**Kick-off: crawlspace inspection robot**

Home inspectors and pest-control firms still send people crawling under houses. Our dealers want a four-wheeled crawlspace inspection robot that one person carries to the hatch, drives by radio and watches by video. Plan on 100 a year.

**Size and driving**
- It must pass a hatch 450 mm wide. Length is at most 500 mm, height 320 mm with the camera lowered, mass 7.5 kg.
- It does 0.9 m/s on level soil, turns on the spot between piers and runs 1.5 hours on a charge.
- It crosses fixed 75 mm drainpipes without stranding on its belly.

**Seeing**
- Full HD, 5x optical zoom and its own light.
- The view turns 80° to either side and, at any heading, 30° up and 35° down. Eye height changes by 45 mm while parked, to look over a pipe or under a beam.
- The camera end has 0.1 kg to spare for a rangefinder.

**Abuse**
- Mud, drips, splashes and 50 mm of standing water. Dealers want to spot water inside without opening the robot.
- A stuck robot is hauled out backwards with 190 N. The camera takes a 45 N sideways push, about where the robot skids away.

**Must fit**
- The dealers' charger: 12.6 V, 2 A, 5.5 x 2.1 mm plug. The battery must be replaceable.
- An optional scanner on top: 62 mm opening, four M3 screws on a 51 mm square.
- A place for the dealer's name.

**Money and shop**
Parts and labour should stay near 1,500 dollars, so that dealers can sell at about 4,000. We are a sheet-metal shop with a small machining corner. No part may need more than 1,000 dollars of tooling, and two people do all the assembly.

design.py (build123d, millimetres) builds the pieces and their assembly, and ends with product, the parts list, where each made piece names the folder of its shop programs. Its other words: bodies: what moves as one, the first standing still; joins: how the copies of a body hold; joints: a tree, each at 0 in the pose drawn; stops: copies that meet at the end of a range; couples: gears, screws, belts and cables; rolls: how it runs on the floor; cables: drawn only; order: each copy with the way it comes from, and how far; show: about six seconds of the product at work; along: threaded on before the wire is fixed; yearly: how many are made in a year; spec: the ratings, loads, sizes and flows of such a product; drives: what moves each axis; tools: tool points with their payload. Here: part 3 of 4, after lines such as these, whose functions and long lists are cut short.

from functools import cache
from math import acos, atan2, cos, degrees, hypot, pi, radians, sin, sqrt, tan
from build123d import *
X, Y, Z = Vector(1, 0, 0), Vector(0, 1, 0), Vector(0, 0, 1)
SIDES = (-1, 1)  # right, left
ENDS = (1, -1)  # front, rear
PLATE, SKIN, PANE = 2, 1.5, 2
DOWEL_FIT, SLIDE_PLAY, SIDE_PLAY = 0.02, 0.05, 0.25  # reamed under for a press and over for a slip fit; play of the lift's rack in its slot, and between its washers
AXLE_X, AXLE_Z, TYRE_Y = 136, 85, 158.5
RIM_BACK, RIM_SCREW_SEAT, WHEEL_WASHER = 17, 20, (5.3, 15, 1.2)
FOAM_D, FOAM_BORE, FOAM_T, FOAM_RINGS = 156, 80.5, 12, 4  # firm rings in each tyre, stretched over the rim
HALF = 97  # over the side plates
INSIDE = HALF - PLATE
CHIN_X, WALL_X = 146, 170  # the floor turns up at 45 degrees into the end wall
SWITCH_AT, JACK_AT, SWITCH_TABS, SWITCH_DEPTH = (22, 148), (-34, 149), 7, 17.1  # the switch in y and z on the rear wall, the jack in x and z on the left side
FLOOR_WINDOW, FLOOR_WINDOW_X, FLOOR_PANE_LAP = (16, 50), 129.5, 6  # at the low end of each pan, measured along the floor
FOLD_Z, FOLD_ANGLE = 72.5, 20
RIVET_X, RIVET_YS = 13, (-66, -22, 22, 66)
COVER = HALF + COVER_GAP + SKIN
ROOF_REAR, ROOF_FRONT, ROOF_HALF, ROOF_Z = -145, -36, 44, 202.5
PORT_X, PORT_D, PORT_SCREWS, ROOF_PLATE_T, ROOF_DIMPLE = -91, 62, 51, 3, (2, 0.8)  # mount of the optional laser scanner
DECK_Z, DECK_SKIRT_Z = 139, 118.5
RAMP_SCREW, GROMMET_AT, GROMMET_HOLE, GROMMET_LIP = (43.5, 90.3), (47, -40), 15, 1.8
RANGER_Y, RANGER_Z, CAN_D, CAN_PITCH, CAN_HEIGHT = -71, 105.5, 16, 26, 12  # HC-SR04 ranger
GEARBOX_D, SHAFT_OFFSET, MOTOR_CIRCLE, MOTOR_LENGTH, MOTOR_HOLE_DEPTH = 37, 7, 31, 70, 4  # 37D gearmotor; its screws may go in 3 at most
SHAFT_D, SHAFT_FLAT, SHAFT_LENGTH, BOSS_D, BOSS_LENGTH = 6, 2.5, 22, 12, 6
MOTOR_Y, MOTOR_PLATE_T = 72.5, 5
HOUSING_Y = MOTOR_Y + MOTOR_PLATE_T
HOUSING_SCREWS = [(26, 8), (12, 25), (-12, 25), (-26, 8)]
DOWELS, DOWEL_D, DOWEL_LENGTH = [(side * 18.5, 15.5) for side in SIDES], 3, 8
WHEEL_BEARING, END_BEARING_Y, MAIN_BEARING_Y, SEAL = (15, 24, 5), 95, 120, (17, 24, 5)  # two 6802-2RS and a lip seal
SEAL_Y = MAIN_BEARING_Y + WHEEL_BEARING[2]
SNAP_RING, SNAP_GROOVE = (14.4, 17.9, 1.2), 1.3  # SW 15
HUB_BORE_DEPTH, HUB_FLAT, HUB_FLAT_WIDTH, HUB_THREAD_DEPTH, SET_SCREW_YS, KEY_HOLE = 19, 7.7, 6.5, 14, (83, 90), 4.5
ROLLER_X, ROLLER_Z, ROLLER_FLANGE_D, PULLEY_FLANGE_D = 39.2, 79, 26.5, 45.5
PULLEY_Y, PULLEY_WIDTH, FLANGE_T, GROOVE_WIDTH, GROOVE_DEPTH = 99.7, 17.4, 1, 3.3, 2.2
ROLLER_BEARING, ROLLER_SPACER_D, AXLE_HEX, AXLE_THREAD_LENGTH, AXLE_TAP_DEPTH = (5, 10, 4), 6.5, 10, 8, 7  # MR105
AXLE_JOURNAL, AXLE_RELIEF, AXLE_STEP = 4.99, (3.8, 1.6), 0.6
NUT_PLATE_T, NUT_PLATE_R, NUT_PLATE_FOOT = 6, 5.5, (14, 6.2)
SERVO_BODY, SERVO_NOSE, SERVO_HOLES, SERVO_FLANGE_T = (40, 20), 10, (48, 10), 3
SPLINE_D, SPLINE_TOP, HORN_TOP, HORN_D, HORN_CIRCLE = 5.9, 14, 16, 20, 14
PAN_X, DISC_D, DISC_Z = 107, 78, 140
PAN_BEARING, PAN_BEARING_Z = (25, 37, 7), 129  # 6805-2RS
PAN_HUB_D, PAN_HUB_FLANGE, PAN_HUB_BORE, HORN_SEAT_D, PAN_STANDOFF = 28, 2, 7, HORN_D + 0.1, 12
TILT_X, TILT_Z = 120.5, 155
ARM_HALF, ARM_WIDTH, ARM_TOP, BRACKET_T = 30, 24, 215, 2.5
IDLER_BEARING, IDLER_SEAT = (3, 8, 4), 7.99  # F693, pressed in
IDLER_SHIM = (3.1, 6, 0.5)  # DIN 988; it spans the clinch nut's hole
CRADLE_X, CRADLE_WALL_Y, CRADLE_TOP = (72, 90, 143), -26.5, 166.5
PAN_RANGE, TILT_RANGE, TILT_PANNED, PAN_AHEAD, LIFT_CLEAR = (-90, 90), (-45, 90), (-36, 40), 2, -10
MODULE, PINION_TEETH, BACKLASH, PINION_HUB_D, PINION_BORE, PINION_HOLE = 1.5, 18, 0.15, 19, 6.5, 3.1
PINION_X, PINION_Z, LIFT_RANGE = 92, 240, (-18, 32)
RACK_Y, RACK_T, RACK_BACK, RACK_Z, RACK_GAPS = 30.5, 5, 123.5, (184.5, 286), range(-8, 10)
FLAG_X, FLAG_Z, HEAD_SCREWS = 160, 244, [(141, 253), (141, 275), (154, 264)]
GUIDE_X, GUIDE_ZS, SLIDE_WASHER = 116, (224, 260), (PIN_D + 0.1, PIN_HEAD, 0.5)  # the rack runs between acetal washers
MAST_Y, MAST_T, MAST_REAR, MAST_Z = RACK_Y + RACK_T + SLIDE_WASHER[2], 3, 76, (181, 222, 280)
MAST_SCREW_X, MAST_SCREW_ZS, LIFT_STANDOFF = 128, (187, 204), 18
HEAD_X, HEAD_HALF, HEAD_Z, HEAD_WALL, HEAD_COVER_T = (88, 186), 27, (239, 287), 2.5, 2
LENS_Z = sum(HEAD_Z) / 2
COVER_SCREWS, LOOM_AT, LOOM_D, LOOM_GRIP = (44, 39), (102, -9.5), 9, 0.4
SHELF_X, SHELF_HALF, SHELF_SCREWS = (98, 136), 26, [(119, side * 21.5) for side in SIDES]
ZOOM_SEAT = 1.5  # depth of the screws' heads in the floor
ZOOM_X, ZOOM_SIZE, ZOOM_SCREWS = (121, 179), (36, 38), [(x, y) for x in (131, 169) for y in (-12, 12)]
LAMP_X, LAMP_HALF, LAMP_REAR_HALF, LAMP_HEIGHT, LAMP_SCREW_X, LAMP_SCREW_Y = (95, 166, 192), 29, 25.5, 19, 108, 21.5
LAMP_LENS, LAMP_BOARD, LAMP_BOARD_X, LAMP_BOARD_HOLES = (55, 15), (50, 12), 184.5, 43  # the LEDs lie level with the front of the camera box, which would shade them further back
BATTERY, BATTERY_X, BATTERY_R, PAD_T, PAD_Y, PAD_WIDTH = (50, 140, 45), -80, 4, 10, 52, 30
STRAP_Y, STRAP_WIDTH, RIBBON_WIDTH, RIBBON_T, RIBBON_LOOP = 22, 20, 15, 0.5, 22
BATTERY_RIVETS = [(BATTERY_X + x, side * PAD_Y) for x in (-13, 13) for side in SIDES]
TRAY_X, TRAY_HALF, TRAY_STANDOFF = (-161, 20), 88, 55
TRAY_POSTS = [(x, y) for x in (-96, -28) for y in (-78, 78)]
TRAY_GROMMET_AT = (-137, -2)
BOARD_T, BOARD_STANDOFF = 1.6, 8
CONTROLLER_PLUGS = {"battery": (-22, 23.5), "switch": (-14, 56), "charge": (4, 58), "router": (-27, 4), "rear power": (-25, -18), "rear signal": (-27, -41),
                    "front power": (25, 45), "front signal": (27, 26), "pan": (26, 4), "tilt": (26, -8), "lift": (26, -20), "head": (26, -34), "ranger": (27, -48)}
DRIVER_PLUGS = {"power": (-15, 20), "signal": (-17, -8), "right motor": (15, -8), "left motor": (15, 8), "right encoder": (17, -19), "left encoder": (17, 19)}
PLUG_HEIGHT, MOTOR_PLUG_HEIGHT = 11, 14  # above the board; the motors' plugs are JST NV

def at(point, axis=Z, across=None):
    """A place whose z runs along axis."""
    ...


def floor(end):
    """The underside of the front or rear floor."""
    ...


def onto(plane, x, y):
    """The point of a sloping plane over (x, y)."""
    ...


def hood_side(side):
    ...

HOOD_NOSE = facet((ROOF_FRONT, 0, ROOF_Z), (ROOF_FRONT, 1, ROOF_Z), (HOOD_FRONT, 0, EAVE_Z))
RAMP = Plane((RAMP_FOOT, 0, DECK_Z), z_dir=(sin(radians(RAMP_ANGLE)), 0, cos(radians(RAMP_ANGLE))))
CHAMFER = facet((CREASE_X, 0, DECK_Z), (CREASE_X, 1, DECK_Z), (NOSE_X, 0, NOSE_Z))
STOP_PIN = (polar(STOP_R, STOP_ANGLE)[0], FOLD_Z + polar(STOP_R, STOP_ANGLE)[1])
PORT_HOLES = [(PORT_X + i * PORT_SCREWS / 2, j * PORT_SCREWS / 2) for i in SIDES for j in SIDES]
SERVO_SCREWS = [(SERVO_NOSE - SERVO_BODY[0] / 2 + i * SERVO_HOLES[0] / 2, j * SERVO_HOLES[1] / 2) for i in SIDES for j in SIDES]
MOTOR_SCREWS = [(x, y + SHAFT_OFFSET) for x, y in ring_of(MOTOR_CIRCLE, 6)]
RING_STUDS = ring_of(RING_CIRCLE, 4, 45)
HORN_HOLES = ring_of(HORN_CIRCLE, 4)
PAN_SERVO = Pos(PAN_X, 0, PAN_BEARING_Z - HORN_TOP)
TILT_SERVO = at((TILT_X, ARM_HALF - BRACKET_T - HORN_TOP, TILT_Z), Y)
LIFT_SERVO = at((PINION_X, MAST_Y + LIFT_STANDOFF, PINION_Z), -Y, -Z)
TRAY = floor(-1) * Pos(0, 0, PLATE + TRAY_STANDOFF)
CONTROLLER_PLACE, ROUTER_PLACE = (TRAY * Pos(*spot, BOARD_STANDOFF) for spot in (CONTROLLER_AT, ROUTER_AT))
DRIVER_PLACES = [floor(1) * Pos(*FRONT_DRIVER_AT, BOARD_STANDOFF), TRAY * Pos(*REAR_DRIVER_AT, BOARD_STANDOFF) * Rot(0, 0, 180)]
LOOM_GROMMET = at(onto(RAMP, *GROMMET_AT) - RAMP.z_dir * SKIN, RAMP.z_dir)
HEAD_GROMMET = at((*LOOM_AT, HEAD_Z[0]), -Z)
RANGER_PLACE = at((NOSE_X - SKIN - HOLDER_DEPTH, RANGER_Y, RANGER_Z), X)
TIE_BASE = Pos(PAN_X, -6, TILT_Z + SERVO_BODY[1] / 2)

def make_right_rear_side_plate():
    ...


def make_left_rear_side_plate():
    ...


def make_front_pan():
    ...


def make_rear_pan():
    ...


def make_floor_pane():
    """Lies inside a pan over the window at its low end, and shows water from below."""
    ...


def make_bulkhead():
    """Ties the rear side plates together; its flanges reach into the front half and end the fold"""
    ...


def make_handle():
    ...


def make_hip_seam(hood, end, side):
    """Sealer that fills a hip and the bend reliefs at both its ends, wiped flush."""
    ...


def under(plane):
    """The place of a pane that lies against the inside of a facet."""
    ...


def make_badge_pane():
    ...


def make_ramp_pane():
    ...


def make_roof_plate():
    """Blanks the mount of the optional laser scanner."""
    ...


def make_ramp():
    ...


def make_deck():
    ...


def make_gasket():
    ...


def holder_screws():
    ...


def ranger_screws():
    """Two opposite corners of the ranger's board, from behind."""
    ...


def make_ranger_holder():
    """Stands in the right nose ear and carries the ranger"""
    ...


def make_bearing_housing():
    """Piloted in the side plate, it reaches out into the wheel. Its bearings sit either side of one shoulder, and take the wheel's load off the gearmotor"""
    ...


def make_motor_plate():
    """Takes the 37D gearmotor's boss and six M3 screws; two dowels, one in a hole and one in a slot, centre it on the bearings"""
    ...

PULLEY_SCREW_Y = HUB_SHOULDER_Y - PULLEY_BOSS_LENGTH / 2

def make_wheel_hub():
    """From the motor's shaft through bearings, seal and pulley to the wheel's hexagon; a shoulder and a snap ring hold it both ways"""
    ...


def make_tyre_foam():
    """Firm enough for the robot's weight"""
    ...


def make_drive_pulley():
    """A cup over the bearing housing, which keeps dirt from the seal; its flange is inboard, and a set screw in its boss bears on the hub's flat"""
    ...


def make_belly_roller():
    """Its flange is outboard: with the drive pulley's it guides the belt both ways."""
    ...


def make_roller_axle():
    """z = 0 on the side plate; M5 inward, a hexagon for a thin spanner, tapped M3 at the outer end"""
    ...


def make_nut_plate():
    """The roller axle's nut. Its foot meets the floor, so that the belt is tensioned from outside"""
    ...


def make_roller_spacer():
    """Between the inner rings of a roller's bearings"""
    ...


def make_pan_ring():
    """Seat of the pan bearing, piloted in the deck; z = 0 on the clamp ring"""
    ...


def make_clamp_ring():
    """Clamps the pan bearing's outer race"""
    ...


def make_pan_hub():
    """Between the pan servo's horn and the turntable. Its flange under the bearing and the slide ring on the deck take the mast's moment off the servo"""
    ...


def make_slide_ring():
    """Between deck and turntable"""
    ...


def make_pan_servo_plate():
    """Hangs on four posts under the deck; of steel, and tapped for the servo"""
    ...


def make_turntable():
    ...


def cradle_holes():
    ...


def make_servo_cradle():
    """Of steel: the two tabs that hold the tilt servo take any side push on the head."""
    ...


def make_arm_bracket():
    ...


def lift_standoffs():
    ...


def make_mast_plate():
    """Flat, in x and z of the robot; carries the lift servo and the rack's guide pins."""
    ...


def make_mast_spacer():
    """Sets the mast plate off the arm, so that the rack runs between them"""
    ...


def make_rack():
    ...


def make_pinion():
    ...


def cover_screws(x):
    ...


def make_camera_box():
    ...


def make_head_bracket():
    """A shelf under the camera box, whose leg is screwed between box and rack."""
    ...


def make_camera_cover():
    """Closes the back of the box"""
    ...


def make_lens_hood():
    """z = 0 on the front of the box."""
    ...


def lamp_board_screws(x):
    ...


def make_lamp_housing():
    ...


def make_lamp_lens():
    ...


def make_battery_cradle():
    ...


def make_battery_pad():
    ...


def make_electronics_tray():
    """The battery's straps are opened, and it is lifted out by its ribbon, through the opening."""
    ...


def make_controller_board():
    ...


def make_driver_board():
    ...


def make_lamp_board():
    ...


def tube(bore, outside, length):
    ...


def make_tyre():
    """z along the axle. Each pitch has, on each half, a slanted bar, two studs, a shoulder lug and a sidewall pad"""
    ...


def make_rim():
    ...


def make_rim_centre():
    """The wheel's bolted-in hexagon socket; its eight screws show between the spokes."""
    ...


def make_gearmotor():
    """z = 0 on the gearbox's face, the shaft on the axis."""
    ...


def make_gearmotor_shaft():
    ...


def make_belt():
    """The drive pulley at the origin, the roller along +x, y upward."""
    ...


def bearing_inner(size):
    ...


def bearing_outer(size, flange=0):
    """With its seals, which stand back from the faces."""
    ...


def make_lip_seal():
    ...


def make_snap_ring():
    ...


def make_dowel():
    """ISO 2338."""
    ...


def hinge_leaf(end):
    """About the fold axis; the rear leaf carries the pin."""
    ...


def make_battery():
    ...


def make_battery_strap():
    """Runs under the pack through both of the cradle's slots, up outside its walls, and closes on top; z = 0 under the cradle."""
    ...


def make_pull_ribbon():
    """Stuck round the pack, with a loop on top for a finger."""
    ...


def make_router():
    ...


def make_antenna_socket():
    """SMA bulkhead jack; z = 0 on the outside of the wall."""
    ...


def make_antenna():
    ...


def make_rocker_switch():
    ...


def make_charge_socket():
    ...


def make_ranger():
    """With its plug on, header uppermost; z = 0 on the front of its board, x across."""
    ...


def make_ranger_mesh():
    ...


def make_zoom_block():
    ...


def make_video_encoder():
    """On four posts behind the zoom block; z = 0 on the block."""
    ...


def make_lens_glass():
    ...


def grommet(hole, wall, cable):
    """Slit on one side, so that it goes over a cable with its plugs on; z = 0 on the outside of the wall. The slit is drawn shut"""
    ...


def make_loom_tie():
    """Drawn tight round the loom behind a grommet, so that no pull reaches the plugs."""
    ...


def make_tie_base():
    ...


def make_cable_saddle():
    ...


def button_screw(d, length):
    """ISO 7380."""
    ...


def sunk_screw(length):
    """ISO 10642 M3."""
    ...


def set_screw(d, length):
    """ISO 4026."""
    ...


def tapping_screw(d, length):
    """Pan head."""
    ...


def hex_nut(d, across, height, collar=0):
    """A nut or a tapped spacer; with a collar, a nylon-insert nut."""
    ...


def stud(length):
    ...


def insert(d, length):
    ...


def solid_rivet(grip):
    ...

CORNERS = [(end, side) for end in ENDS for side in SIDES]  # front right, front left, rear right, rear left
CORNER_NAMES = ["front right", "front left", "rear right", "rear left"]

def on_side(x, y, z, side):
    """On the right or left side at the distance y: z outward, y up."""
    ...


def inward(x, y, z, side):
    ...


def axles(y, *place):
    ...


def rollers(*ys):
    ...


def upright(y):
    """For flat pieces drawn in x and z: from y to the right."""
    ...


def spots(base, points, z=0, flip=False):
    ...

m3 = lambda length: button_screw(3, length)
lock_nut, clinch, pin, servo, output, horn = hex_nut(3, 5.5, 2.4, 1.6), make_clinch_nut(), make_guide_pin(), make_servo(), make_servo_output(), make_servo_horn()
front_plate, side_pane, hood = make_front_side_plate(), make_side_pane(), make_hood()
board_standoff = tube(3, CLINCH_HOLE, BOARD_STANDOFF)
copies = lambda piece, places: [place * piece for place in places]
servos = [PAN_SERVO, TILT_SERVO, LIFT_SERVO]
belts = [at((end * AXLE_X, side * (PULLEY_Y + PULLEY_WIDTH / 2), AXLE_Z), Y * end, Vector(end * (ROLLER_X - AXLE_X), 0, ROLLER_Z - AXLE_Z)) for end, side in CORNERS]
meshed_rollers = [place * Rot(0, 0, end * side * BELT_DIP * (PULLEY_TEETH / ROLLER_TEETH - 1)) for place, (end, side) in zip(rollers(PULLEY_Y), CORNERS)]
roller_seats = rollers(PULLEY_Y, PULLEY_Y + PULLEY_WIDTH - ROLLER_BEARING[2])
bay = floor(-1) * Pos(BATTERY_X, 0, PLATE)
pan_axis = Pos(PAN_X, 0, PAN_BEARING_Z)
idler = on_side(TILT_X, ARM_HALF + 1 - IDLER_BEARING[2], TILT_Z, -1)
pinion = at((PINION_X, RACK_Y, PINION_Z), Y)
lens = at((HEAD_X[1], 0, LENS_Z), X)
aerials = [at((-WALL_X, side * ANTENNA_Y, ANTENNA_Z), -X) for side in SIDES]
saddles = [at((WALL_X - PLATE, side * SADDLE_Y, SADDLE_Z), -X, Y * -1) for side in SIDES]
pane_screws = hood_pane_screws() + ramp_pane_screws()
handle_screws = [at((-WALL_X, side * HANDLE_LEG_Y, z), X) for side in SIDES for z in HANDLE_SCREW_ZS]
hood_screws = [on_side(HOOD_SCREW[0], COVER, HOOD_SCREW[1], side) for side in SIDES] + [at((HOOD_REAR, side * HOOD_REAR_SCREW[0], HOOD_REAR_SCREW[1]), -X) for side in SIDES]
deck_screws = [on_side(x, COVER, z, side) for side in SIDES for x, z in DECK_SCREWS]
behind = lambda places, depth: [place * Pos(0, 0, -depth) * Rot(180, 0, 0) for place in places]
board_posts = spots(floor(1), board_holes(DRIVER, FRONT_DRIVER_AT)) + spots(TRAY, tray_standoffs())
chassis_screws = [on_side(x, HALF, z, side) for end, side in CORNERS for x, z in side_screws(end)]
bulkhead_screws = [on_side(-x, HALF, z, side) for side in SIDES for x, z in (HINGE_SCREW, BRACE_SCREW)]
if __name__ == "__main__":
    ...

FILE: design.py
    right_pane = at(hood_side(-1).origin - hood_side(-1).z_dir * SKIN, -hood_side(-1).z_dir)

    assembly = Compound(children=[
        Location() * make_rear_pan(),  # Rear pan-1
        Location() * make_front_pan(),  # Front pan-1
        *copies(make_floor_pane(), [floor(end) * Pos(end * FLOOR_WINDOW_X, 0, PLATE) for end in ENDS]),  # Floor pane
        Location() * hinge_leaf(-1),  # Rear hinge leaf-1
        Location() * hinge_leaf(1),  # Front hinge leaf-1
        *copies(solid_rivet(PLATE + 1), [floor(end) * Pos(end * RIVET_X, y, PLATE + 1) for end in ENDS for y in RIVET_YS]),  # Hinge rivet
        *copies(front_plate, [upright(-INSIDE), upright(HALF)]),  # Front side plate
        upright(-INSIDE) * make_right_rear_side_plate(),  # Right rear side plate-1
        upright(HALF) * make_left_rear_side_plate(),  # Left rear side plate-1
        Location() * make_bulkhead(),  # Bulkhead-1
        *copies(m3(6), chassis_screws),  # Side screw
        *copies(m3(8), bulkhead_screws),  # Bulkhead screw
        *copies(clinch, behind(chassis_screws, 2 * PLATE) + behind(bulkhead_screws, 3 * PLATE)),  # Chassis nut
        *copies(pin, [inward(STOP_PIN[0], INSIDE, STOP_PIN[1], side) for side in SIDES]),  # Guide pin
        *copies(m3(8), [on_side(STOP_PIN[0], HALF, STOP_PIN[1], side) for side in SIDES]),  # Pin screw
        *copies(make_cable_saddle(), saddles),  # Cable saddle
        *copies(m3(10), behind(saddles, PLATE)),  # Saddle screw
        *copies(lock_nut, [place * Pos(0, 0, 2) for place in saddles]),  # Saddle nut

        *copies(make_bearing_housing(), axles(0)),  # Bearing housing
        *copies(make_dowel(), axles(HOUSING_Y - DOWEL_LENGTH / 2, *[Pos(x, y) for x, y in DOWELS])),  # Motor dowel
        *copies(bearing_outer(WHEEL_BEARING), axles(END_BEARING_Y)),  # End bearing outer
        *copies(bearing_inner(WHEEL_BEARING), axles(END_BEARING_Y)),  # End bearing inner
        *copies(bearing_outer(WHEEL_BEARING), axles(MAIN_BEARING_Y)),  # Main bearing outer
        *copies(bearing_inner(WHEEL_BEARING), axles(MAIN_BEARING_Y)),  # Main bearing inner
        *copies(make_lip_seal(), axles(SEAL_Y)),  # Lip seal
        *copies(make_motor_plate(), axles(MOTOR_Y)),  # Motor plate
        *copies(make_gearmotor(), axles(MOTOR_Y)),  # Gearmotor
        *copies(make_gearmotor_shaft(), axles(MOTOR_Y)),  # Gearmotor shaft
        *copies(sunk_screw(8), axles(HOUSING_Y, *[Pos(x, y) for x, y in MOTOR_SCREWS])),  # Motor screw
        *copies(button_screw(4, 25), axles(HALF, *[Pos(x, y) for x, y in HOUSING_SCREWS])),  # Housing screw
        *copies(make_wheel_hub(), axles(0)),  # Wheel hub
        *copies(make_snap_ring(), axles(END_BEARING_Y - SNAP_RING[2])),  # Hub ring
        *copies(set_screw(4, 5), axles(0, *[at((0, SHAFT_FLAT + 5, y), Y) for y in SET_SCREW_YS])),  # Hub set screw
        *copies(make_drive_pulley(), axles(PULLEY_Y)),  # Drive pulley
        *copies(set_screw(4, 5), axles(PULLEY_SCREW_Y, at((0, HUB_FLAT + 5, 0), Y))),  # Pulley set screw
        *copies(make_roller_axle(), rollers(HALF)),  # Roller axle
        *copies(make_nut_plate(), rollers(INSIDE - NUT_PLATE_T)),  # Nut plate
        *copies(make_belly_roller(), meshed_rollers),  # Belly roller
        *copies(bearing_outer(ROLLER_BEARING), roller_seats),  # Roller bearing outer
        *copies(bearing_inner(ROLLER_BEARING), roller_seats),  # Roller bearing inner
        *copies(make_roller_spacer(), rollers(PULLEY_Y + ROLLER_BEARING[2])),  # Roller spacer
        *copies(tube(3.2, 7, 0.5), rollers(PULLEY_Y + PULLEY_WIDTH)),  # Roller washer
        *copies(m3(6), rollers(PULLEY_Y + PULLEY_WIDTH + 0.5)),  # Roller screw
        *copies(make_belt(), belts),  # Belt
        *copies(make_tyre(), axles(TYRE_Y, Rot(0, 0, 11.25))),  # Tyre
        *copies(make_tyre_foam(), axles(TYRE_Y, *[Pos(0, 0, (k - FOAM_RINGS / 2) * FOAM_T) for k in range(FOAM_RINGS)])),  # Tyre foam
        *copies(make_rim(), axles(TYRE_Y)),  # Rim
        *copies(make_rim_centre(), axles(TYRE_Y)),  # Rim centre
        *copies(tube(*WHEEL_WASHER), axles(TYRE_Y + RIM_SCREW_SEAT)),  # Wheel washer
        *copies(button_screw(5, 12), axles(TYRE_Y + RIM_SCREW_SEAT + WHEEL_WASHER[2])),  # Wheel screw

        *copies(stud(8), spots(floor(-1), TRAY_POSTS)),  # Floor stud
        bay * make_battery_cradle(),  # Battery cradle-1
        *copies(solid_rivet(PLATE + SKIN), spots(floor(-1), BATTERY_RIVETS, PLATE + SKIN)),  # Cradle rivet
        *copies(make_battery_pad(), spots(bay, [(0, side * PAD_Y) for side in SIDES], SKIN)),  # Battery pad
        bay * Pos(0, 0, SKIN + PAD_T) * make_battery(),  # Battery-1
        bay * Pos(0, 0, SKIN + PAD_T) * make_pull_ribbon(),  # Pull ribbon-1
        *copies(make_battery_strap(), spots(bay, [(0, side * STRAP_Y) for side in SIDES])),  # Battery strap
        *copies(hex_nut(3, 5.5, TRAY_STANDOFF), spots(floor(-1), TRAY_POSTS, PLATE)),  # Tray post
        TRAY * make_electronics_tray(),  # Electronics tray-1
        *copies(m3(6), spots(TRAY, TRAY_POSTS, SKIN)),  # Tray screw
        TRAY * Pos(*TRAY_GROMMET_AT, SKIN) * grommet(GROMMET_HOLE, SKIN, LOOM_D + 1.6),  # Tray grommet-1
        *copies(board_standoff, board_posts),  # Board standoff
        *copies(m3(6), [place * Pos(0, 0, BOARD_STANDOFF + BOARD_T) for place in board_posts]),  # Board screw
        CONTROLLER_PLACE * make_controller_board(),  # Controller board-1
        *copies(make_driver_board(), DRIVER_PLACES),  # Driver board
        ROUTER_PLACE * make_router(),  # Router-1
        at((-WALL_X, *SWITCH_AT), -X, Y) * make_rocker_switch(),  # Main switch-1
        on_side(JACK_AT[0], HALF, JACK_AT[1], 1) * make_charge_socket(),  # Charge socket-1
        inward(JACK_AT[0], INSIDE, JACK_AT[1], 1) * hex_nut(8, 11, 2),  # Socket nut-1
        *copies(make_antenna_socket(), aerials),  # Antenna socket
        *copies(hex_nut(6.35, 8, 2), aerials),  # Antenna nut
        *copies(make_antenna(), [place * Pos(0, 0, 2) for place in aerials]),  # Antenna
        Location() * make_handle(),  # Handle-1
        *copies(insert(4, 8), handle_screws),  # Handle insert
        *copies(button_screw(4, 10), [place * Pos(0, 0, PLATE) for place in handle_screws]),  # Handle screw

        Location() * hood,  # Hood-1
        Location() * make_hip_seam(hood, 1, -1),  # Front right hip seam-1
        Location() * make_hip_seam(hood, 1, 1),  # Front left hip seam-1
        Location() * make_hip_seam(hood, -1, -1),  # Rear right hip seam-1
        Location() * make_hip_seam(hood, -1, 1),  # Rear left hip seam-1
        *copies(side_pane, [right_pane, under(hood_side(1))]),  # Side pane
        under(HOOD_NOSE) * make_badge_pane(),  # Badge pane-1
        Pos(PORT_X, 0, ROOF_Z - SKIN - ROOF_PLATE_T) * make_roof_plate(),  # Roof plate-1
        *copies(m3(10), spots(Pos(), PORT_HOLES, ROOF_Z)),  # Roof screw
        *copies(lock_nut, spots(Pos(), PORT_HOLES, ROOF_Z - SKIN - ROOF_PLATE_T, True)),  # Roof nut
        Location() * make_deck(),  # Deck-1
        Location() * make_ramp(),  # Ramp-1
        under(RAMP) * make_ramp_pane(),  # Ramp pane-1
        LOOM_GROMMET * grommet(GROMMET_HOLE, PANE, LOOM_D - LOOM_GRIP),  # Loom grommet-1
        *copies(make_loom_tie(), behind([LOOM_GROMMET], PANE + GROMMET_LIP) + behind([HEAD_GROMMET], HEAD_WALL + GROMMET_LIP)),  # Loom tie
        *copies(button_screw(2.5, 8), pane_screws),  # Pane screw
        *copies(hex_nut(2.5, 5, 2, 0.75), behind(pane_screws, SKIN + PANE)),  # Pane nut
        *copies(m3(6), deck_screws + hood_screws),  # Cover screw
        *copies(clinch, behind(deck_screws + hood_screws, COVER - INSIDE)),  # Cover nut
        at(onto(CHAMFER, WALL_X, 0) - CHAMFER.z_dir * SKIN, -CHAMFER.z_dir) * make_gasket(),  # Gasket-1
        Location() * make_ranger_holder(),  # Ranger holder-1
        RANGER_PLACE * make_ranger(),  # Ranger-1
        *copies(make_ranger_mesh(), spots(RANGER_PLACE, [(side * CAN_PITCH / 2, 0) for side in SIDES], CAN_HEIGHT - 1.2)),  # Ranger mesh
        *copies(tapping_screw(1.7, 6), ranger_screws()),  # Ranger screw
        *copies(tapping_screw(2.2, 6.5), holder_screws()),  # Holder screw

        *copies(stud(18), spots(Pos(PAN_X, 0, 0), RING_STUDS, DECK_Z, True)),  # Deck stud
        pan_axis * make_pan_ring(),  # Pan ring-1
        pan_axis * bearing_outer(PAN_BEARING),  # Pan bearing outer-1
        pan_axis * bearing_inner(PAN_BEARING),  # Pan bearing inner-1
        pan_axis * Pos(0, 0, -PLATE) * make_clamp_ring(),  # Clamp ring-1
        *copies(hex_nut(3, 5.5, PAN_STANDOFF), spots(PAN_SERVO, RING_STUDS, PLATE)),  # Pan post
        PAN_SERVO * make_pan_servo_plate(),  # Pan servo plate-1
        *copies(m3(6), spots(PAN_SERVO, RING_STUDS, 0, True)),  # Post screw
        *copies(servo, servos),  # Servo
        *copies(output, servos),  # Servo output
        *copies(horn, servos),  # Servo horn
        *copies(m3(6), [place * Pos(0, 0, HORN_TOP) for place in servos]),  # Horn screw
        *copies(m3(6), spots(PAN_SERVO, SERVO_SCREWS, -SERVO_FLANGE_T, True) + spots(TILT_SERVO, SERVO_SCREWS)),  # Servo screw
        *copies(m3(8), spots(LIFT_SERVO, SERVO_SCREWS, -SERVO_FLANGE_T, True)),  # Lift servo screw
        pan_axis * make_pan_hub(),  # Pan hub-1
        Pos(PAN_X, 0, DECK_Z) * make_slide_ring(),  # Slide ring-1
        Pos(PAN_X, 0, DISC_Z) * make_turntable(),  # Turntable-1
        Location() * make_servo_cradle(),  # Servo cradle-1
        *copies(sunk_screw(18), spots(Pos(PAN_X, 0, 0), HORN_HOLES, DISC_Z + PLATE + BRACKET_T)),  # Turntable screw
        TIE_BASE * make_tie_base(),  # Tie base-1

        Location() * make_arm_bracket(),  # Arm bracket-1
        *copies(m3(5), spots(TILT_SERVO, HORN_HOLES, HORN_TOP + BRACKET_T)),  # Arm screw
        idler * bearing_outer(IDLER_BEARING, 9.5),  # Idler bearing outer-1
        idler * bearing_inner(IDLER_BEARING),  # Idler bearing inner-1
        idler * Pos(0, 0, -IDLER_SHIM[2]) * tube(*IDLER_SHIM),  # Idler shim-1
        idler * Pos(0, 0, IDLER_BEARING[2]) * m3(10),  # Idler screw-1
        at((TILT_X, CRADLE_WALL_Y + BRACKET_T, TILT_Z), Y) * clinch,  # Arm nut-1
        *copies(clinch, [inward(MAST_SCREW_X, ARM_HALF - BRACKET_T, z, 1) for z in MAST_SCREW_ZS]),  # Arm nut
        upright(MAST_Y) * make_mast_spacer(),  # Mast spacer-1
        upright(MAST_Y + MAST_T) * make_mast_plate(),  # Mast plate-1
        *copies(m3(14), [on_side(MAST_SCREW_X, MAST_Y + MAST_T, z, 1) for z in MAST_SCREW_ZS]),  # Mast screw
        *copies(stud(10), behind(lift_standoffs(), 0)),  # Mast stud
        *copies(hex_nut(3, 5.5, LIFT_STANDOFF - MAST_T), behind(lift_standoffs(), MAST_T)),  # Servo standoff
        pinion * make_pinion(),  # Pinion-1
        *copies(m3(10), spots(pinion, HORN_HOLES, 0, True)),  # Pinion screw
        upright(RACK_Y + RACK_T) * make_rack(),  # Rack-1
        *copies(pin, [inward(GUIDE_X, MAST_Y, z, 1) for z in GUIDE_ZS]),  # Guide pin
        *copies(tube(*SLIDE_WASHER), [inward(GUIDE_X, y, z, 1) for y in (MAST_Y, RACK_Y - SIDE_PLAY) for z in GUIDE_ZS]),  # Slide washer
        *copies(m3(8), [on_side(GUIDE_X, MAST_Y + MAST_T, z, 1) for z in GUIDE_ZS]),  # Pin screw

        Location() * make_camera_box(),  # Camera box-1
        Location() * make_head_bracket(),  # Head bracket-1
        *copies(tapping_screw(2.2, 6.5), spots(Pos(), SHELF_SCREWS, HEAD_Z[0] - PLATE, True)),  # Bracket screw
        *copies(insert(3, 5), [on_side(x, RACK_Y - PLATE, z, 1) for x, z in HEAD_SCREWS]),  # Head insert
        *copies(m3(12), [on_side(x, RACK_Y + RACK_T, z, 1) for x, z in HEAD_SCREWS]),  # Head screw
        Location() * make_zoom_block(),  # Zoom block-1
        at((ZOOM_X[0], 0, LENS_Z), -X, -Y) * make_video_encoder(),  # Video encoder-1
        *copies(button_screw(2.5, 8), spots(Pos(), ZOOM_SCREWS, HEAD_Z[0] + ZOOM_SEAT, True)),  # Zoom screw
        HEAD_GROMMET * grommet(GROMMET_HOLE, HEAD_WALL, LOOM_D - LOOM_GRIP),  # Head grommet-1
        lens * make_lens_hood(),  # Lens hood-1
        lens * Pos(0, 0, 1) * make_lens_glass(),  # Lens glass-1
        at((HEAD_X[0], 0, LENS_Z), X) * make_camera_cover(),  # Camera cover-1
        *copies(tapping_screw(2.2, 9.5), cover_screws(HEAD_X[0]) + spots(Pos(), [(LAMP_SCREW_X, side * LAMP_SCREW_Y) for side in SIDES], HEAD_Z[1] + 3.5)),  # Box screw
        Location() * make_lamp_housing(),  # Lamp housing-1
        at((LAMP_BOARD_X, 0, HEAD_Z[1] + LAMP_HEIGHT / 2), X) * make_lamp_board(),  # Lamp board-1
        *copies(tapping_screw(2.2, 6.5), lamp_board_screws(LAMP_BOARD_X + BOARD_T)),  # Lamp screw
        at((LAMP_X[2] - PANE, 0, HEAD_Z[1] + LAMP_HEIGHT / 2), X) * make_lamp_lens(),  # Lamp lens-1
    ])


# ---------------------------------------------------------------- the product


def some(name, *numbers):
    return [f"{name}-{n}" for n in numbers]


def run(name, first, last):
    return some(name, *range(first, last + 1))


def share(name, k, each=1):
    """The copies that belong to corner or servo k, counted from 1."""
    return run(name, (k - 1) * each + 1, k * each)


def ones(*names):
    return [f"{name}-1" for name in names]


def made(name, material, finish, **more):
    return {name: {"folder": name.lower().replace(" ", "_"), "material": material, "finish": finish, **more}}


def bought(name, what, finish=None, material=None, grams=None, **more):
    given = {"bought": what, "finish": finish, "material": material, "grams": grams, **more}
    return {name: {key: value for key, value in given.items() if value}}


def thread(d, pitch, start, end, male=False):
    return {"male": male, "d": d, "pitch": pitch, "from": list(start), "to": list(end)}


def tapped(d, pitch, places, depth):
    return [thread(d, pitch, place.position, (place * Pos(0, 0, -depth)).position) for place in places]


def put(names, way=None, travel=25, **more):
    step = {"put": [names] if isinstance(names, str) else names, **more}
    return {**step, "from": list(way), "travel": travel} if way else step


def group(name, *steps):
    return {"group": name, "steps": list(steps)}


def hinge(name, on, point, axis, **more):
    return {"name": name, "type": "hinge", "on": on, "moves": name, "at": list(point), "axis": list(axis), **more}


def pressed(names, hosts):
    return [[name, host, "press"] for name, host in zip(names, hosts if isinstance(hosts, list) else [hosts] * len(names))]


RED, CRIMSON, BLACK, GREY, SMOKE = "#d81e24 paint", "#980b34 paint", "#17181b plastic", "#3a3b3d plastic", "#4a3c38 plastic"
SHEET_ALLOY, BAR_ALLOY, SHEET_STEEL, DARK_STEEL = "aluminium 5052-H32", "aluminium 6061-T6", "mild steel S235", "blackened steel"
RIM = "1/8 monster truck rim 83 x 67, 17 mm hexagon"
GEARMOTOR = "DC gear motor 37D 12 V 70:1 with encoder"
SERVO = "waterproof servo 40 x 20, 6 V, 2.5 N m, 270 degrees"
HIP_SEAMS = [f"{corner.capitalize()} hip seam" for corner in CORNER_NAMES]
HINGE, RANGER, CAMERA = "continuous hinge 176 x 40, stainless", "ultrasonic ranger HC-SR04 5 V", "network zoom camera 1080p 5x, 9 to 15 V, 4 W"

pieces = {}

for entry in [
    *[made(name, SHEET_ALLOY, RED) for name in ("Rear pan", "Front pan", "Front side plate", "Right rear side plate", "Left rear side plate", "Bulkhead", "Hood", "Deck", "Ramp")],
    *[made(name, SHEET_ALLOY, CRIMSON) for name in ("Arm bracket", "Mast plate", "Head bracket")],
    *[made(name, SHEET_ALLOY, "aluminium") for name in ("Battery cradle", "Electronics tray", "Clamp ring")],
    *[made(name, "PC", SMOKE) for name in ("Side pane", "Badge pane", "Ramp pane")],
    made("Floor pane", "PC", "clear"),
    *[made(name, "PA12", GREY) for name in ("Handle", "Camera box", "Camera cover", "Lamp housing")],
    *[made(name, "PA12", BLACK) for name in ("Lens hood", "Ranger holder")],
    *[made(name, "acetal (POM)", BLACK) for name in ("Belly roller", "Slide ring")],
    *[made(name, BAR_ALLOY, "#17181b anodised aluminium") for name in ("Pinion", "Mast spacer")],
    *[made(name, BAR_ALLOY, "aluminium") for name in ("Bearing housing", "Wheel hub", "Drive pulley", "Pan ring", "Pan hub", "Roller spacer")],
    *[made(name, "FR4", "green plastic") for name in ("Controller board", "Driver board")],
    made("Lamp board", "FR4", "white plastic"),
    made("Roof plate", "acrylic", "white plastic"),
    made("Lamp lens", "acrylic", "clear"),
    *[made(name, "foam", "black rubber") for name in ("Battery pad", "Tyre foam", "Gasket")],
    made("Turntable", SHEET_ALLOY, "#2a2c30 paint"),
    made("Servo cradle", SHEET_STEEL, "black paint", threads=tapped(3, 0.5, cradle_holes(), BRACKET_T)),
    made("Pan servo plate", SHEET_STEEL, "zinc steel", threads=tapped(3, 0.5, spots(Pos(), SERVO_SCREWS, PLATE), PLATE)),
    made("Motor plate", BAR_ALLOY, "aluminium", threads=tapped(4, 0.7, spots(Pos(), HOUSING_SCREWS, MOTOR_PLATE_T), MOTOR_PLATE_T)),
    made("Nut plate", BAR_ALLOY, "aluminium", threads=[thread(5, 0.8, (0, 0, 0), (0, 0, NUT_PLATE_T))]),
    made("Roller axle", "stainless steel 303", "stainless steel", threads=[thread(5, 0.8, (0, 0, -AXLE_RELIEF[1]), (0, 0, -AXLE_THREAD_LENGTH), True)]),
    made("Guide pin", "brass C360", "brass"),
    made("Rack", BAR_ALLOY, "#980b34 anodised aluminium"),

    bought("Tyre", "1/8 monster truck tyre 170 x 82", "#3b4147 rubber", "rubber", 270),
    bought("Rim", RIM, "#101318 plastic", "PA6", 70),
    bought("Rim centre", RIM, "#54432f paint", "PA6-GF30", 20),
    bought("Gearmotor", GEARMOTOR, "zinc steel", "steel", 200, threads=tapped(3, 0.5, spots(Pos(), MOTOR_SCREWS), MOTOR_HOLE_DEPTH)),
    bought("Gearmotor shaft", GEARMOTOR, "steel", "steel", 6),
    bought("Belt", "timing belt HTD 305-5M-15", "black rubber", "rubber", 16),
    bought("Lip seal", "shaft seal 17 x 24 x 5 NBR", "black rubber", "rubber NBR", 3),
    bought("Hub ring", "snap ring SW 15 for shafts", DARK_STEEL, "spring steel", 0.8, flexible=True),
    *[bought(f"{use} bearing {ring}", what, "steel") for ring in ("outer", "inner") for use, what in (("End", "BEARING 6802"), ("Main", "BEARING 6802"), ("Pan", "BEARING 6805"))],
    *[bought(f"{use} bearing {ring}", what, "steel", "steel", grams) for ring, grams in (("outer", 0.7), ("inner", 0.3))
      for use, what in (("Roller", "ball bearing MR105-2RS 5 x 10 x 4"), ("Idler", "flanged ball bearing F693-ZZ 3 x 8 x 4"))],
    bought("Servo", SERVO, "#4a0d1c plastic", "aluminium", 58),
    bought("Servo output", SERVO, "steel", "steel", 2, threads=[thread(3, 0.5, (0, 0, SPLINE_TOP), (0, 0, SPLINE_TOP - 6))]),
    bought("Servo horn", "round servo horn, 25 teeth", "aluminium", "aluminium", 2, threads=tapped(3, 0.5, spots(Pos(), HORN_HOLES, HORN_TOP), 2.5)),
    bought("Rear hinge leaf", HINGE, "stainless steel", "stainless steel", 38),
    bought("Front hinge leaf", HINGE, "stainless steel", "stainless steel", 32),
    bought("Battery", "lithium-ion pack 3S 12.6 V 8000 mAh 30 A with protection board and thermistor", "#2456a8 plastic", "PVC", 480),
    bought("Battery strap", "hook-and-loop strap 20 wide", "black fabric", "fabric", 4),
    bought("Pull ribbon", "self-adhesive woven pull ribbon 15 wide", "red fabric", "fabric", 1),
    *[bought(name, "polyurethane seam sealer, touched in with paint", RED, "rubber", 0.2) for name in HIP_SEAMS],
    bought("Router", "wireless router module 5 V 3 W", "green plastic", "FR4", 35),
    bought("Antenna socket", "SMA bulkhead jack with pigtail", "brass", "brass", 4, threads=[thread(6.35, 0.706, (0, 0, 0), (0, 0, 8), True)]),
    bought("Antenna nut", "SMA nut 1/4-36", "brass", "brass", 0.5, threads=[thread(6.35, 0.706, (0, 0, 0), (0, 0, 2))]),
    bought("Antenna", "stub antenna 2.4 GHz SMA", BLACK, "ABS", 6, threads=[thread(6.35, 0.706, (0, 0, 0), (0, 0, 6))]),
    bought("Main switch", "rocker switch 19 x 13, 12 V 20 A", BLACK, "PA6", 5),
    bought("Charge socket", "JACK 5.5x2.1"),
    bought("Socket nut", "panel nut M8 x 1", "steel", "steel", 1, threads=[thread(8, 1, (0, 0, 0), (0, 0, 2))]),
    bought("Ranger", RANGER, "aluminium", "aluminium", 8),
    bought("Ranger mesh", RANGER, BLACK, "steel", 0.1),
    bought("Zoom block", CAMERA, BLACK, "ABS", 60, threads=tapped(2.5, 0.45, spots(Pos(), ZOOM_SCREWS, LENS_Z - ZOOM_SIZE[1] / 2, True), 5)),
    bought("Video encoder", CAMERA, "green plastic", "FR4", 12),
    bought("Lens glass", "optical window 28 x 2", "clear", "glass", 3),
    *[bought(f"{use} grommet", f"slit rubber grommet {GROMMET_HOLE} x {wall}", "black rubber", "rubber EPDM", 1) for use, wall in (("Loom", PANE), ("Tray", SKIN), ("Head", HEAD_WALL))],
    bought("Loom tie", "cable tie 3.6 wide", BLACK, "PA6", 0.3),
    bought("Tie base", "self-adhesive cable tie base 12.5", BLACK, "PA6", 0.3),
    bought("Slide washer", "acetal washer 6.1 x 15 x 0.5", BLACK, "acetal (POM)", 0.1),
    bought("Wheel washer", "wide washer ISO 7093 M5", DARK_STEEL, "steel", 1.4),
    bought("Cable saddle", "cable tie saddle M3", "white plastic", "PA6", 0.5),
    bought("Idler shim", "shim DIN 988 3 x 6 x 0.5", "steel", "steel", 0.08),
    *[bought(name, f"hexagon spacer M3 x {length}", "aluminium", "aluminium", round(length / 18, 1), threads=[thread(3, 0.5, (0, 0, 0), (0, 0, length))])
      for name, length in (("Tray post", TRAY_STANDOFF), ("Pan post", PAN_STANDOFF), ("Servo standoff", LIFT_STANDOFF - MAST_T))],
    # Machine screws that have no lock nut, and the roller axles, go in with medium threadlocker.
    *[bought(name, what, "stainless steel") for name, what in {
        "Bulkhead screw": "ISO7380 M3x8", "Pin screw": "ISO7380 M3x8", "Lift servo screw": "ISO7380 M3x8", "Idler screw": "ISO7380 M3x10", "Arm screw": "ISO7380 M3x5", "Mast screw": "ISO7380 M3x14",
        "Side screw": "ISO7380 M3x6", "Roller screw": "ISO7380 M3x6", "Tray screw": "ISO7380 M3x6", "Board screw": "ISO7380 M3x6", "Post screw": "ISO7380 M3x6", "Horn screw": "ISO7380 M3x6",
        "Saddle screw": "ISO7380 M3x10", "Servo screw": "ISO7380 M3x6", "Pinion screw": "ISO7380 M3x10", "Head screw": "ISO7380 M3x12", "Pane screw": "ISO7380 M2.5x8", "Zoom screw": "ISO7380 M2.5x8",
        "Housing screw": "ISO7380 M4x25", "Handle screw": "ISO7380 M4x10", "Motor screw": "ISO10642 M3x8", "Turntable screw": "ISO10642 M3x18", "Hub set screw": "ISO4026 M4x5", "Pulley set screw": "ISO4026 M4x5",
        "Ranger screw": "TAPPING 1.7x6", "Holder screw": "TAPPING 2.2x6.5", "Lamp screw": "TAPPING 2.2x6.5", "Bracket screw": "TAPPING 2.2x6.5", "Box screw": "TAPPING 2.2x9.5",
        "Saddle nut": "ISO10511 M3", "Roof nut": "ISO10511 M3", "Pane nut": "ISO10511 M2.5", "Roller washer": "ISO7089 M3",
        "Chassis nut": "CLINCH M3", "Cover nut": "CLINCH M3", "Arm nut": "CLINCH M3", "Floor stud": "STUD M3x8", "Deck stud": "STUD M3x18",
        "Board standoff": "STANDOFF M3x8", "Mast stud": "STUD M3x10", "Motor dowel": "ISO2338 3x8", "Hinge rivet": "RIVET 3x3", "Cradle rivet": "RIVET 3x3.5"}.items()],
    *[bought(name, what, DARK_STEEL) for name, what in {"Cover screw": "ISO7380 M3x6", "Roof screw": "ISO7380 M3x10", "Wheel screw": "ISO7380 M5x12"}.items()],
    bought("Handle insert", "INSERT M4x8"),
    bought("Head insert", "INSERT M3x5"),
]:
    pieces.update(entry)

SIDE_PLATES = ["Front side plate-1", "Front side plate-2", "Right rear side plate-1", "Left rear side plate-1"]
WHEELS, ROLLERS = ([f"{corner} {part}" for corner in CORNER_NAMES] for part in ("wheel", "roller"))


def drive_fixed(k):
    single = ("Bearing housing", "End bearing outer", "Main bearing outer", "Lip seal", "Motor plate", "Gearmotor", "Roller axle", "Nut plate", "Roller spacer", "Roller washer", "Roller screw", "Belt")
    return [f"{name}-{k}" for name in single] + share("Motor dowel", k, 2) + share("Motor screw", k, 6) + share("Housing screw", k, 4) + share("Roller bearing inner", k, 2)


def wheel_body(k):
    single = ("End bearing inner", "Main bearing inner", "Gearmotor shaft", "Wheel hub", "Hub ring", "Drive pulley", "Pulley set screw", "Tyre", "Rim", "Rim centre", "Wheel washer", "Wheel screw")
    return [f"{name}-{k}" for name in single] + share("Hub set screw", k, 2) + share("Tyre foam", k, FOAM_RINGS)


def servo_turning(k):
    return [f"{name}-{k}" for name in ("Servo output", "Servo horn", "Horn screw")]


bodies = {
    "rear half": ["Rear pan-1"],
    "fold": ones("Front pan", "Floor pane", "Front hinge leaf", "Driver board", "Deck", "Ramp", "Ramp pane", "Gasket", "Loom grommet", "Loom tie", "Ranger holder", "Ranger", "Pan ring", "Pan bearing outer", "Clamp ring", "Slide ring", "Pan servo plate", "Servo")
    + [copy for name in ("Front side plate", "Guide pin", "Pin screw", "Cable saddle", "Saddle screw", "Saddle nut", "Ranger mesh", "Ranger screw", "Holder screw") for copy in run(name, 1, 2)]
    + [copy for name in ("Hinge rivet", "Board standoff", "Board screw", "Cover screw", "Cover nut", "Deck stud", "Pan post", "Post screw", "Servo screw") for copy in run(name, 1, 4)]
    + run("Side screw", 1, 8) + run("Chassis nut", 1, 8) + run("Pane screw", 11, 12) + run("Pane nut", 11, 12) + drive_fixed(1) + drive_fixed(2),
    **{name: wheel_body(k) for k, name in enumerate(WHEELS, 1)},
    **{name: [f"Belly roller-{k}"] + share("Roller bearing outer", k, 2) for k, name in enumerate(ROLLERS, 1)},
    "pan": ones("Pan bearing inner", "Pan hub", "Turntable", "Servo cradle", "Tie base", "Idler bearing inner", "Idler shim", "Idler screw", "Arm nut") + servo_turning(1) + run("Turntable screw", 1, 4) + ["Servo-2"] + run("Servo screw", 5, 8),
    "tilt": ones("Arm bracket", "Idler bearing outer", "Mast spacer", "Mast plate") + servo_turning(2) + run("Arm screw", 1, 4) + run("Arm nut", 2, 3) + run("Mast screw", 1, 2)
    + ["Servo-3"] + [copy for name in ("Mast stud", "Servo standoff", "Lift servo screw", "Slide washer") for copy in run(name, 1, 4)] + run("Guide pin", 3, 4) + run("Pin screw", 3, 4),
    "lift pinion": ["Pinion-1"] + servo_turning(3) + run("Pinion screw", 1, 4),
    "lift": ones("Rack", "Head bracket", "Camera box", "Head grommet", "Zoom block", "Video encoder", "Lens hood", "Lens glass", "Camera cover", "Lamp housing", "Lamp board", "Lamp lens")
    + run("Head insert", 1, 3) + run("Head screw", 1, 3) + run("Zoom screw", 1, 4) + run("Box screw", 1, 6) + run("Lamp screw", 1, 2) + run("Bracket screw", 1, 2) + ["Loom tie-2"],
}

joins = (
    pressed(run("Chassis nut", 1, 20), ["Front pan-1"] * 8 + ["Rear pan-1"] * 8 + ["Bulkhead-1"] * 4)
    + pressed(run("Cover nut", 1, 8), [SIDE_PLATES[k] for k in (0, 0, 1, 1, 2, 3)] + ["Rear pan-1"] * 2)
    + pressed(run("Floor stud", 1, 4), "Rear pan-1") + pressed(run("Deck stud", 1, 4), "Deck-1")
    + pressed(run("Board standoff", 1, 16), ["Front pan-1"] * 4 + ["Electronics tray-1"] * 12) + pressed(run("Mast stud", 1, 4), "Mast plate-1")
    + pressed(run("Arm nut", 1, 3), ["Servo cradle-1", "Arm bracket-1", "Arm bracket-1"]) + pressed(["Idler bearing outer-1"], "Arm bracket-1")
    + pressed(run("End bearing outer", 1, 4) + run("Main bearing outer", 1, 4) + run("Lip seal", 1, 4), run("Bearing housing", 1, 4) * 3)
    + pressed(run("Motor dowel", 1, 8), [f"Bearing housing-{k // 2 + 1}" for k in range(8)]) + [[f"Hub ring-{k}", f"Wheel hub-{k}", "snap"] for k in range(1, 5)]
    + pressed(run("Roller bearing outer", 1, 8), [f"Belly roller-{k // 2 + 1}" for k in range(8)]) + pressed(ones("Pan bearing outer", "Pan bearing inner"), ones("Pan ring", "Pan hub"))
    + pressed(run("Handle insert", 1, 4), "Handle-1") + pressed(run("Head insert", 1, 3), "Camera box-1")  # the knurled inserts are melted in
    + [[f"{use} bearing inner-{k}", f"Wheel hub-{k}", "glue"] for use in ("End", "Main") for k in range(1, 5)]  # retaining compound of a grade that can be pulled apart
    + [["Ramp-1", "Deck-1", "weld"]]  # TIG, from underneath across the crease and down both skirts, dressed flush
    + [["Main switch-1", "Rear pan-1", "snap"]]
    + [[strap, "Battery-1", "tie"] for strap in run("Battery strap", 1, 2)]  # each closes on top by hook and loop
    + [["Pull ribbon-1", "Battery-1", "glue"], ["Tie base-1", "Servo-2", "glue"]] + [[seam, "Hood-1", "glue"] for seam in ones(*HIP_SEAMS)]
    + [[f"Tyre-{k}", f"Rim-{k}", "glue"] for k in range(1, 5)]
    + [[pad, "Battery cradle-1", "glue"] for pad in run("Battery pad", 1, 2)] + [["Gasket-1", "Deck-1", "glue"]]
    + [[name, "Hood-1", "glue"] for name in (*run("Side pane", 1, 2), *ones("Badge pane", "Roof plate"))] + [["Ramp pane-1", "Ramp-1", "glue"], ["Floor pane-1", "Front pan-1", "glue"], ["Floor pane-2", "Rear pan-1", "glue"]]  # on sealing tape, which isn't drawn
    + [["Lens hood-1", "Camera box-1", "glue"], ["Lens glass-1", "Lens hood-1", "glue"], ["Lamp lens-1", "Lamp housing-1", "glue"]]
    + [[name, "Camera box-1", "glue"] for name in ones("Lamp housing", "Camera cover")]  # screwed down on a film of silicone, which isn't drawn
)

PINION_TURN = 360 / (pi * MODULE * PINION_TEETH)  # degrees for each mm of lift
joints = [
    hinge("fold", "rear half", (0, 0, FOLD_Z), Y, range=[0, FOLD_ANGLE], holds_by="load", lifted=True),  # free: weight keeps it on its stop, and a ridge under the rollers folds it
    *[hinge(name, "fold" if end > 0 else "rear half", (end * AXLE_X, side * TYRE_Y, AXLE_Z), Y) for name, (end, side) in zip(WHEELS, CORNERS)],
    *[hinge(name, "fold" if end > 0 else "rear half", (end * ROLLER_X, side * (PULLEY_Y + PULLEY_WIDTH / 2), ROLLER_Z), Y) for name, (end, side) in zip(ROLLERS, CORNERS)],
    hinge("pan", "fold", (PAN_X, 0, PAN_BEARING_Z), Z, range=list(PAN_RANGE)),
    hinge("tilt", "pan", (TILT_X, 0, TILT_Z), Y, range=list(TILT_RANGE)),  # TILT_PANNED once the head is panned
    {"name": "lift", "type": "slide", "on": "tilt", "moves": "lift", "at": [GUIDE_X, RACK_Y + RACK_T / 2, GUIDE_ZS[0]], "axis": list(Z), "range": list(LIFT_RANGE)},
    hinge("lift pinion", "tilt", (PINION_X, RACK_Y, PINION_Z), -Y),
]

FRONT_UP, REAR_UP = (Plane(floor(end)).z_dir for end in ENDS)


def side_unit(k):
    """A wheel, and a side plate with its drive, roller and belt, built on the bench."""
    out, one = Y * CORNERS[k - 1][1], lambda *names: [f"{name}-{k}" for name in names]
    cover_nuts = share("Cover nut", k, 2) if k < 3 else [f"Cover nut-{k + 2}"]
    return [
        group(f"wheel {k}", put(one("Rim", "Rim centre")), *[put(foam, out, 65) for foam in share("Tyre foam", k, FOAM_RINGS)], put(one("Tyre"), in_place="opened")),  # the tyre is stretched over foam and rim
        group(f"motor {k}", put(one("Gearmotor", "Gearmotor shaft")), put(one("Motor plate"), out, 30), put(share("Motor screw", k, 6), out)),
        group(f"hub {k}", put(one("Wheel hub")), put(one("Drive pulley"), -out, 65), put(one("Pulley set screw"), Z)),
        group(f"roller {k}", put(one("Belly roller")), put(some("Roller bearing outer", 2 * k - 1) + some("Roller bearing inner", 2 * k - 1), -out), put(one("Roller spacer"), out),
              put(some("Roller bearing outer", 2 * k) + some("Roller bearing inner", 2 * k), out)),
        group(f"housing {k}", put(one("Bearing housing")), put(share("Motor dowel", k, 2), -out), put(one("End bearing outer", "End bearing inner"), -out, 30),
              put(one("Main bearing outer", "Main bearing inner"), out), put(one("Lip seal"), out)),
        group(f"side {k}", put(SIDE_PLATES[k - 1]), put(cover_nuts, -out), put(f"@housing {k}", -out, 40), put(f"@hub {k}", out, 60), put(one("Hub ring"), -out), put(f"@motor {k}", -out, 30),
              put(share("Housing screw", k, 4), out, 30), put(share("Hub set screw", k, 2), Z, 30), put(one("Roller axle"), out), put(one("Nut plate"), -out),
              put(f"@roller {k}", out), put(one("Roller washer"), out), put(one("Roller screw"), out), put(one("Belt"), in_place="wound")),  # the endless belt is laid on with the axle slack in its slot
    ]


def by_side(name, right, left, inside=False):
    return [put(some(name, *numbers), Y * (-side if inside else side)) for side, numbers in zip(SIDES, (right, left))]


def pane_fasteners(first, last, outward):
    return [put(run("Pane screw", first, last), outward), put(run("Pane nut", first, last), -outward)]


order = [
    group("front floor", put("Front pan-1"), *by_side("Chassis nut", range(1, 5), range(5, 9), True), put(run("Board standoff", 1, 4), -FRONT_UP), put("Floor pane-1", FRONT_UP)),
    group("bulkhead", put("Bulkhead-1"), *by_side("Chassis nut", (17, 18), (19, 20), True)),
    group("tray", put("Electronics tray-1"), put(run("Board standoff", 5, 16), -REAR_UP), put("Tray grommet-1", REAR_UP),
          put(["Controller board-1", "Driver board-2", "Router-1"], REAR_UP), put(run("Board screw", 5, 16), REAR_UP)),
    group("pack", put("Battery-1"), put("Pull ribbon-1", in_place="wound")),
    group("handle", put("Handle-1"), put(run("Handle insert", 1, 4), X)),
    *[step for k in range(1, 5) for step in side_unit(k)],
    group("ranger", put("Ranger holder-1"), put(["Ranger-1", *run("Ranger mesh", 1, 2)], -X), put(run("Ranger screw", 1, 2), -X)),
    group("pan bearing", put("Pan ring-1"), put(ones("Pan bearing outer", "Pan bearing inner"), -Z), put("Pan hub-1", -Z)),
    group("pan servo", put(ones("Servo", "Servo output")), put("Pan servo plate-1", Z), put(run("Servo screw", 1, 4), -Z), put("Servo horn-1", Z), put("Horn screw-1", Z)),
    group("cradle", put("Servo cradle-1"), put("Arm nut-1", Y, 10)),
    group("arm", put("Arm bracket-1"), put(run("Arm nut", 2, 3), -Y)),
    group("lens", put("Lens hood-1"), put("Lens glass-1", -X)),
    group("lamp", put("Lamp housing-1"), put("Lamp board-1", X), put(run("Lamp screw", 1, 2), X), put("Lamp lens-1", X)),
    group("head", put("Camera box-1"), put(run("Head insert", 1, 3), Y), put(ones("Zoom block", "Video encoder"), -X, 110), put(run("Zoom screw", 1, 4), -Z), put("Head grommet-1", -Z),
          put("Loom tie-2", in_place="tied"), put("Head bracket-1", -Z, 55), put(run("Bracket screw", 1, 2), -Z), put("@lens", X),
          put("@lamp", Z), put(run("Box screw", 5, 6), Z, 30), put("Camera cover-1", -X), put(run("Box screw", 1, 4), -X)),
    group("lift servo", put(["Servo-3", "Servo output-3"]), put("Servo horn-3", -Y), put("Horn screw-3", -Y)),
    group("mast", put("Mast plate-1"), put(run("Mast stud", 1, 4), -Y), put(run("Servo standoff", 1, 4), Y), put("@lift servo", Y), put(run("Lift servo screw", 1, 4), Y), put("Pinion-1", -Y), put(run("Pinion screw", 1, 4), -Y),
          put(run("Slide washer", 1, 2), -Y), put("Rack-1", -Y), put(run("Slide washer", 3, 4), -Y), put(run("Guide pin", 3, 4), -Y), put(run("Pin screw", 3, 4), Y), put("@head", -Y), put(run("Head screw", 1, 3), Y)),
    group("deck", put("Deck-1"), put("Ramp-1", -X), put(run("Deck stud", 1, 4), Z), put("Ramp pane-1", -RAMP.z_dir, 8), *pane_fasteners(11, 12, RAMP.z_dir), put("Loom grommet-1", RAMP.z_dir), put("Loom tie-1", in_place="tied"),
          put("Gasket-1", -CHAMFER.z_dir, 10), put("@ranger", -X), put(run("Holder screw", 1, 2), -Z), put("@pan bearing", -Z), put("Clamp ring-1", -Z), put(run("Pan post", 1, 4), -Z), put("@pan servo", -Z), put(run("Post screw", 1, 4), -Z),
          put("Slide ring-1", Z), put("Turntable-1", Z), put("@cradle", Z), put(run("Turntable screw", 1, 4), Z), put(["Servo-2", "Servo output-2"], Z, 30), put(run("Servo screw", 5, 8), Y), put("Servo horn-2", Y),
          put("Tie base-1", Z), put("@arm", Z, 30), put("Horn screw-2", Y), put(run("Arm screw", 1, 4), Y), put("Idler shim-1", -Y), put(ones("Idler bearing outer", "Idler bearing inner"), -Y), put("Idler screw-1", -Y),
          put("Mast spacer-1", Y), put("@mast", Y, 80), put(run("Mast screw", 1, 2), Y)),
    group("hood", put("Hood-1"), put(ones(*HIP_SEAMS), in_place="poured"), put("Roof plate-1", -Z), put(run("Roof screw", 1, 4), Z), put(run("Roof nut", 1, 4), -Z),
          *[step for name, plane, first, last in (("Side pane-1", hood_side(-1), 1, 4), ("Side pane-2", hood_side(1), 5, 8), ("Badge pane-1", HOOD_NOSE, 9, 10))
            for step in (put(name, -Z, 70), *pane_fasteners(first, last, plane.z_dir))]),

    put("Rear pan-1"), *by_side("Chassis nut", range(9, 13), range(13, 17), True), put(run("Cover nut", 7, 8), X), put(run("Floor stud", 1, 4), -REAR_UP), put("Floor pane-2", REAR_UP),
    put("@front floor", X), put(ones("Rear hinge leaf", "Front hinge leaf"), Z, 60), put(run("Hinge rivet", 1, 4), FRONT_UP), put(run("Hinge rivet", 5, 8), REAR_UP),
    put(run("Cable saddle", 1, 2), -X), put(run("Saddle screw", 1, 2), X), put(run("Saddle nut", 1, 2), -X),
    put("Driver board-1", FRONT_UP), put(run("Board screw", 1, 4), FRONT_UP),
    put("@handle", -X), put(run("Handle screw", 1, 4), X),
    put("Battery cradle-1", REAR_UP), put(run("Cradle rivet", 1, 4), REAR_UP), put(run("Battery pad", 1, 2), REAR_UP, 30),
    put("@pack", REAR_UP, 120), put(run("Battery strap", 1, 2), in_place="tied"),  # the straps are threaded while the cradle stands free, and stay in it; the pack is plugged in last
    put("@bulkhead", Z, 60), put(run("Tray post", 1, 4), REAR_UP),
    *[step for k, (_, side) in enumerate(CORNERS, 1) for step in (put(f"@side {k}", Y * side, 100), put(share("Side screw", k, 4), Y * side))],
    *by_side("Bulkhead screw", (1, 2), (3, 4)), *by_side("Guide pin", [1], [2], True), *by_side("Pin screw", [1], [2]),
    put("@tray", Z, 70), put(run("Tray screw", 1, 4), REAR_UP),
    put(run("Antenna socket", 1, 2), X, 15), put(run("Antenna nut", 1, 2), -X), put(run("Antenna", 1, 2), -X),
    put("Main switch-1", -X), put("Charge socket-1", Y), put("Socket nut-1", -Y, 15),
    put("@deck", Z, 70), *by_side("Cover screw", (1, 2), (3, 4)), put("@hood", Z, 60), *by_side("Cover screw", [5], [6]), put(run("Cover screw", 7, 8), -X),
    *[step for k, (_, side) in enumerate(CORNERS, 1) for step in (put(f"@wheel {k}", Y * side, 70), put(f"Wheel washer-{k}", Y * side), put(f"Wheel screw-{k}", Y * side))],
]


def cable(d, colour, *way):
    """way: a body's name, then its points, and so on. The cable runs evenly through the points."""
    stations = []
    for item in way:
        if isinstance(item, str):
            body = item
        else:
            stations.append((body, Vector(item)))
    points = [point for _, point in stations]
    legs = [(b - a).normalized() for a, b in zip(points, points[1:])]
    headings = [(a + b).normalized() for a, b in zip(legs[:1] + legs, legs + legs[-1:])]
    return {"d": d, "finish": f"{colour} rubber", "through": [[body, [round(v, 1) for v in point], [round(v, 2) for v in heading]] for (body, point), heading in zip(stations, headings)]}


def on(place, *points):
    return [(place * Pos(*point)).position for point in points]


def plug(name, board=CONTROLLER_PLACE, pin=(0, 0)):
    """From a socket's pads up through its plug."""
    spot = {**CONTROLLER_PLUGS, **DRIVER_PLUGS}[name]
    return on(board * Pos(*pin), (*spot, BOARD_T), (*spot, BOARD_T + (MOTOR_PLUG_HEIGHT if "motor" in name else PLUG_HEIGHT)))


FRONT_DRIVER, REAR_DRIVER = DRIVER_PLACES
REAR, HAND = "rear half", {-1: "right", 1: "left"}
CAP_R, MOTOR_Z = 16.5, AXLE_Z + SHAFT_OFFSET
# The spiral-wrapped loom is tied off behind both its grommets. Its loop under the ramp gives what the fold takes; its bight outside is 210 long, and pan, tilt and lift ask 190 at most.
# The wrap is drawn smooth
UNDER_RAMP = ["fold", (33, -22, 134), (46, -24, 119), (66, -34, 110), (78, -56, 108), (62, -73, 110), (40, -67, 118), (34, -49, 133), *on(LOOM_GROMMET, (0, 0, -10), (0, 0, 4))]
LOOM = [*UNDER_RAMP, (62, -51, 168), (70, -70, 174), (82, -86, 178), (102, -90, 179), (120, -80, 184), "tilt", (126, -62, 193), (117, -44, 198), (102, -29, 200),
        "lift", (97, -14, 214), *on(HEAD_GROMMET, (0, 0, 5), (0, 0, -10))]
# The upper servos' leads leave the wrap outside the ramp, and run slack to a tie on the pan axis
TO_TIE = [*UNDER_RAMP, (55, -38, 164), (60, -26, 176), (70, -12, 182), "pan", (86, -5, 177), *on(TIE_BASE, (-8, 0, 5), (0, 0, 4.5))]
LAMP_Z, ENCODER_PLUG = HEAD_Z[1] + LAMP_HEIGHT / 2, Vector(ZOOM_X[0] - 9.6, 0, LENS_Z - 10)


def into_loom(name, pin=0):
    """From a plug at the controller's front edge over the fold."""
    y = CONTROLLER_PLUGS[name][1] + pin
    return [REAR, *plug(name, pin=(0, pin)), (12, y, 159), (24, y / 2 - 11, 154)]


def service_loop(name, y):
    """From a plug at the controller's front edge, back under the tray and round to the front half close above the hinge, where the fold takes least."""
    start = CONTROLLER_PLUGS[name][1]
    way = [(15, 159, 0.1), (25, 150, 0.3), (23, 131, 0.55), (9, 121, 0.75), (1, 108, 0.9), (10, 97, 1)]
    return [REAR, *plug(name), *[(x, start + (y - start) * part, z) for x, z, part in way], "fold", (28, y, 99)]
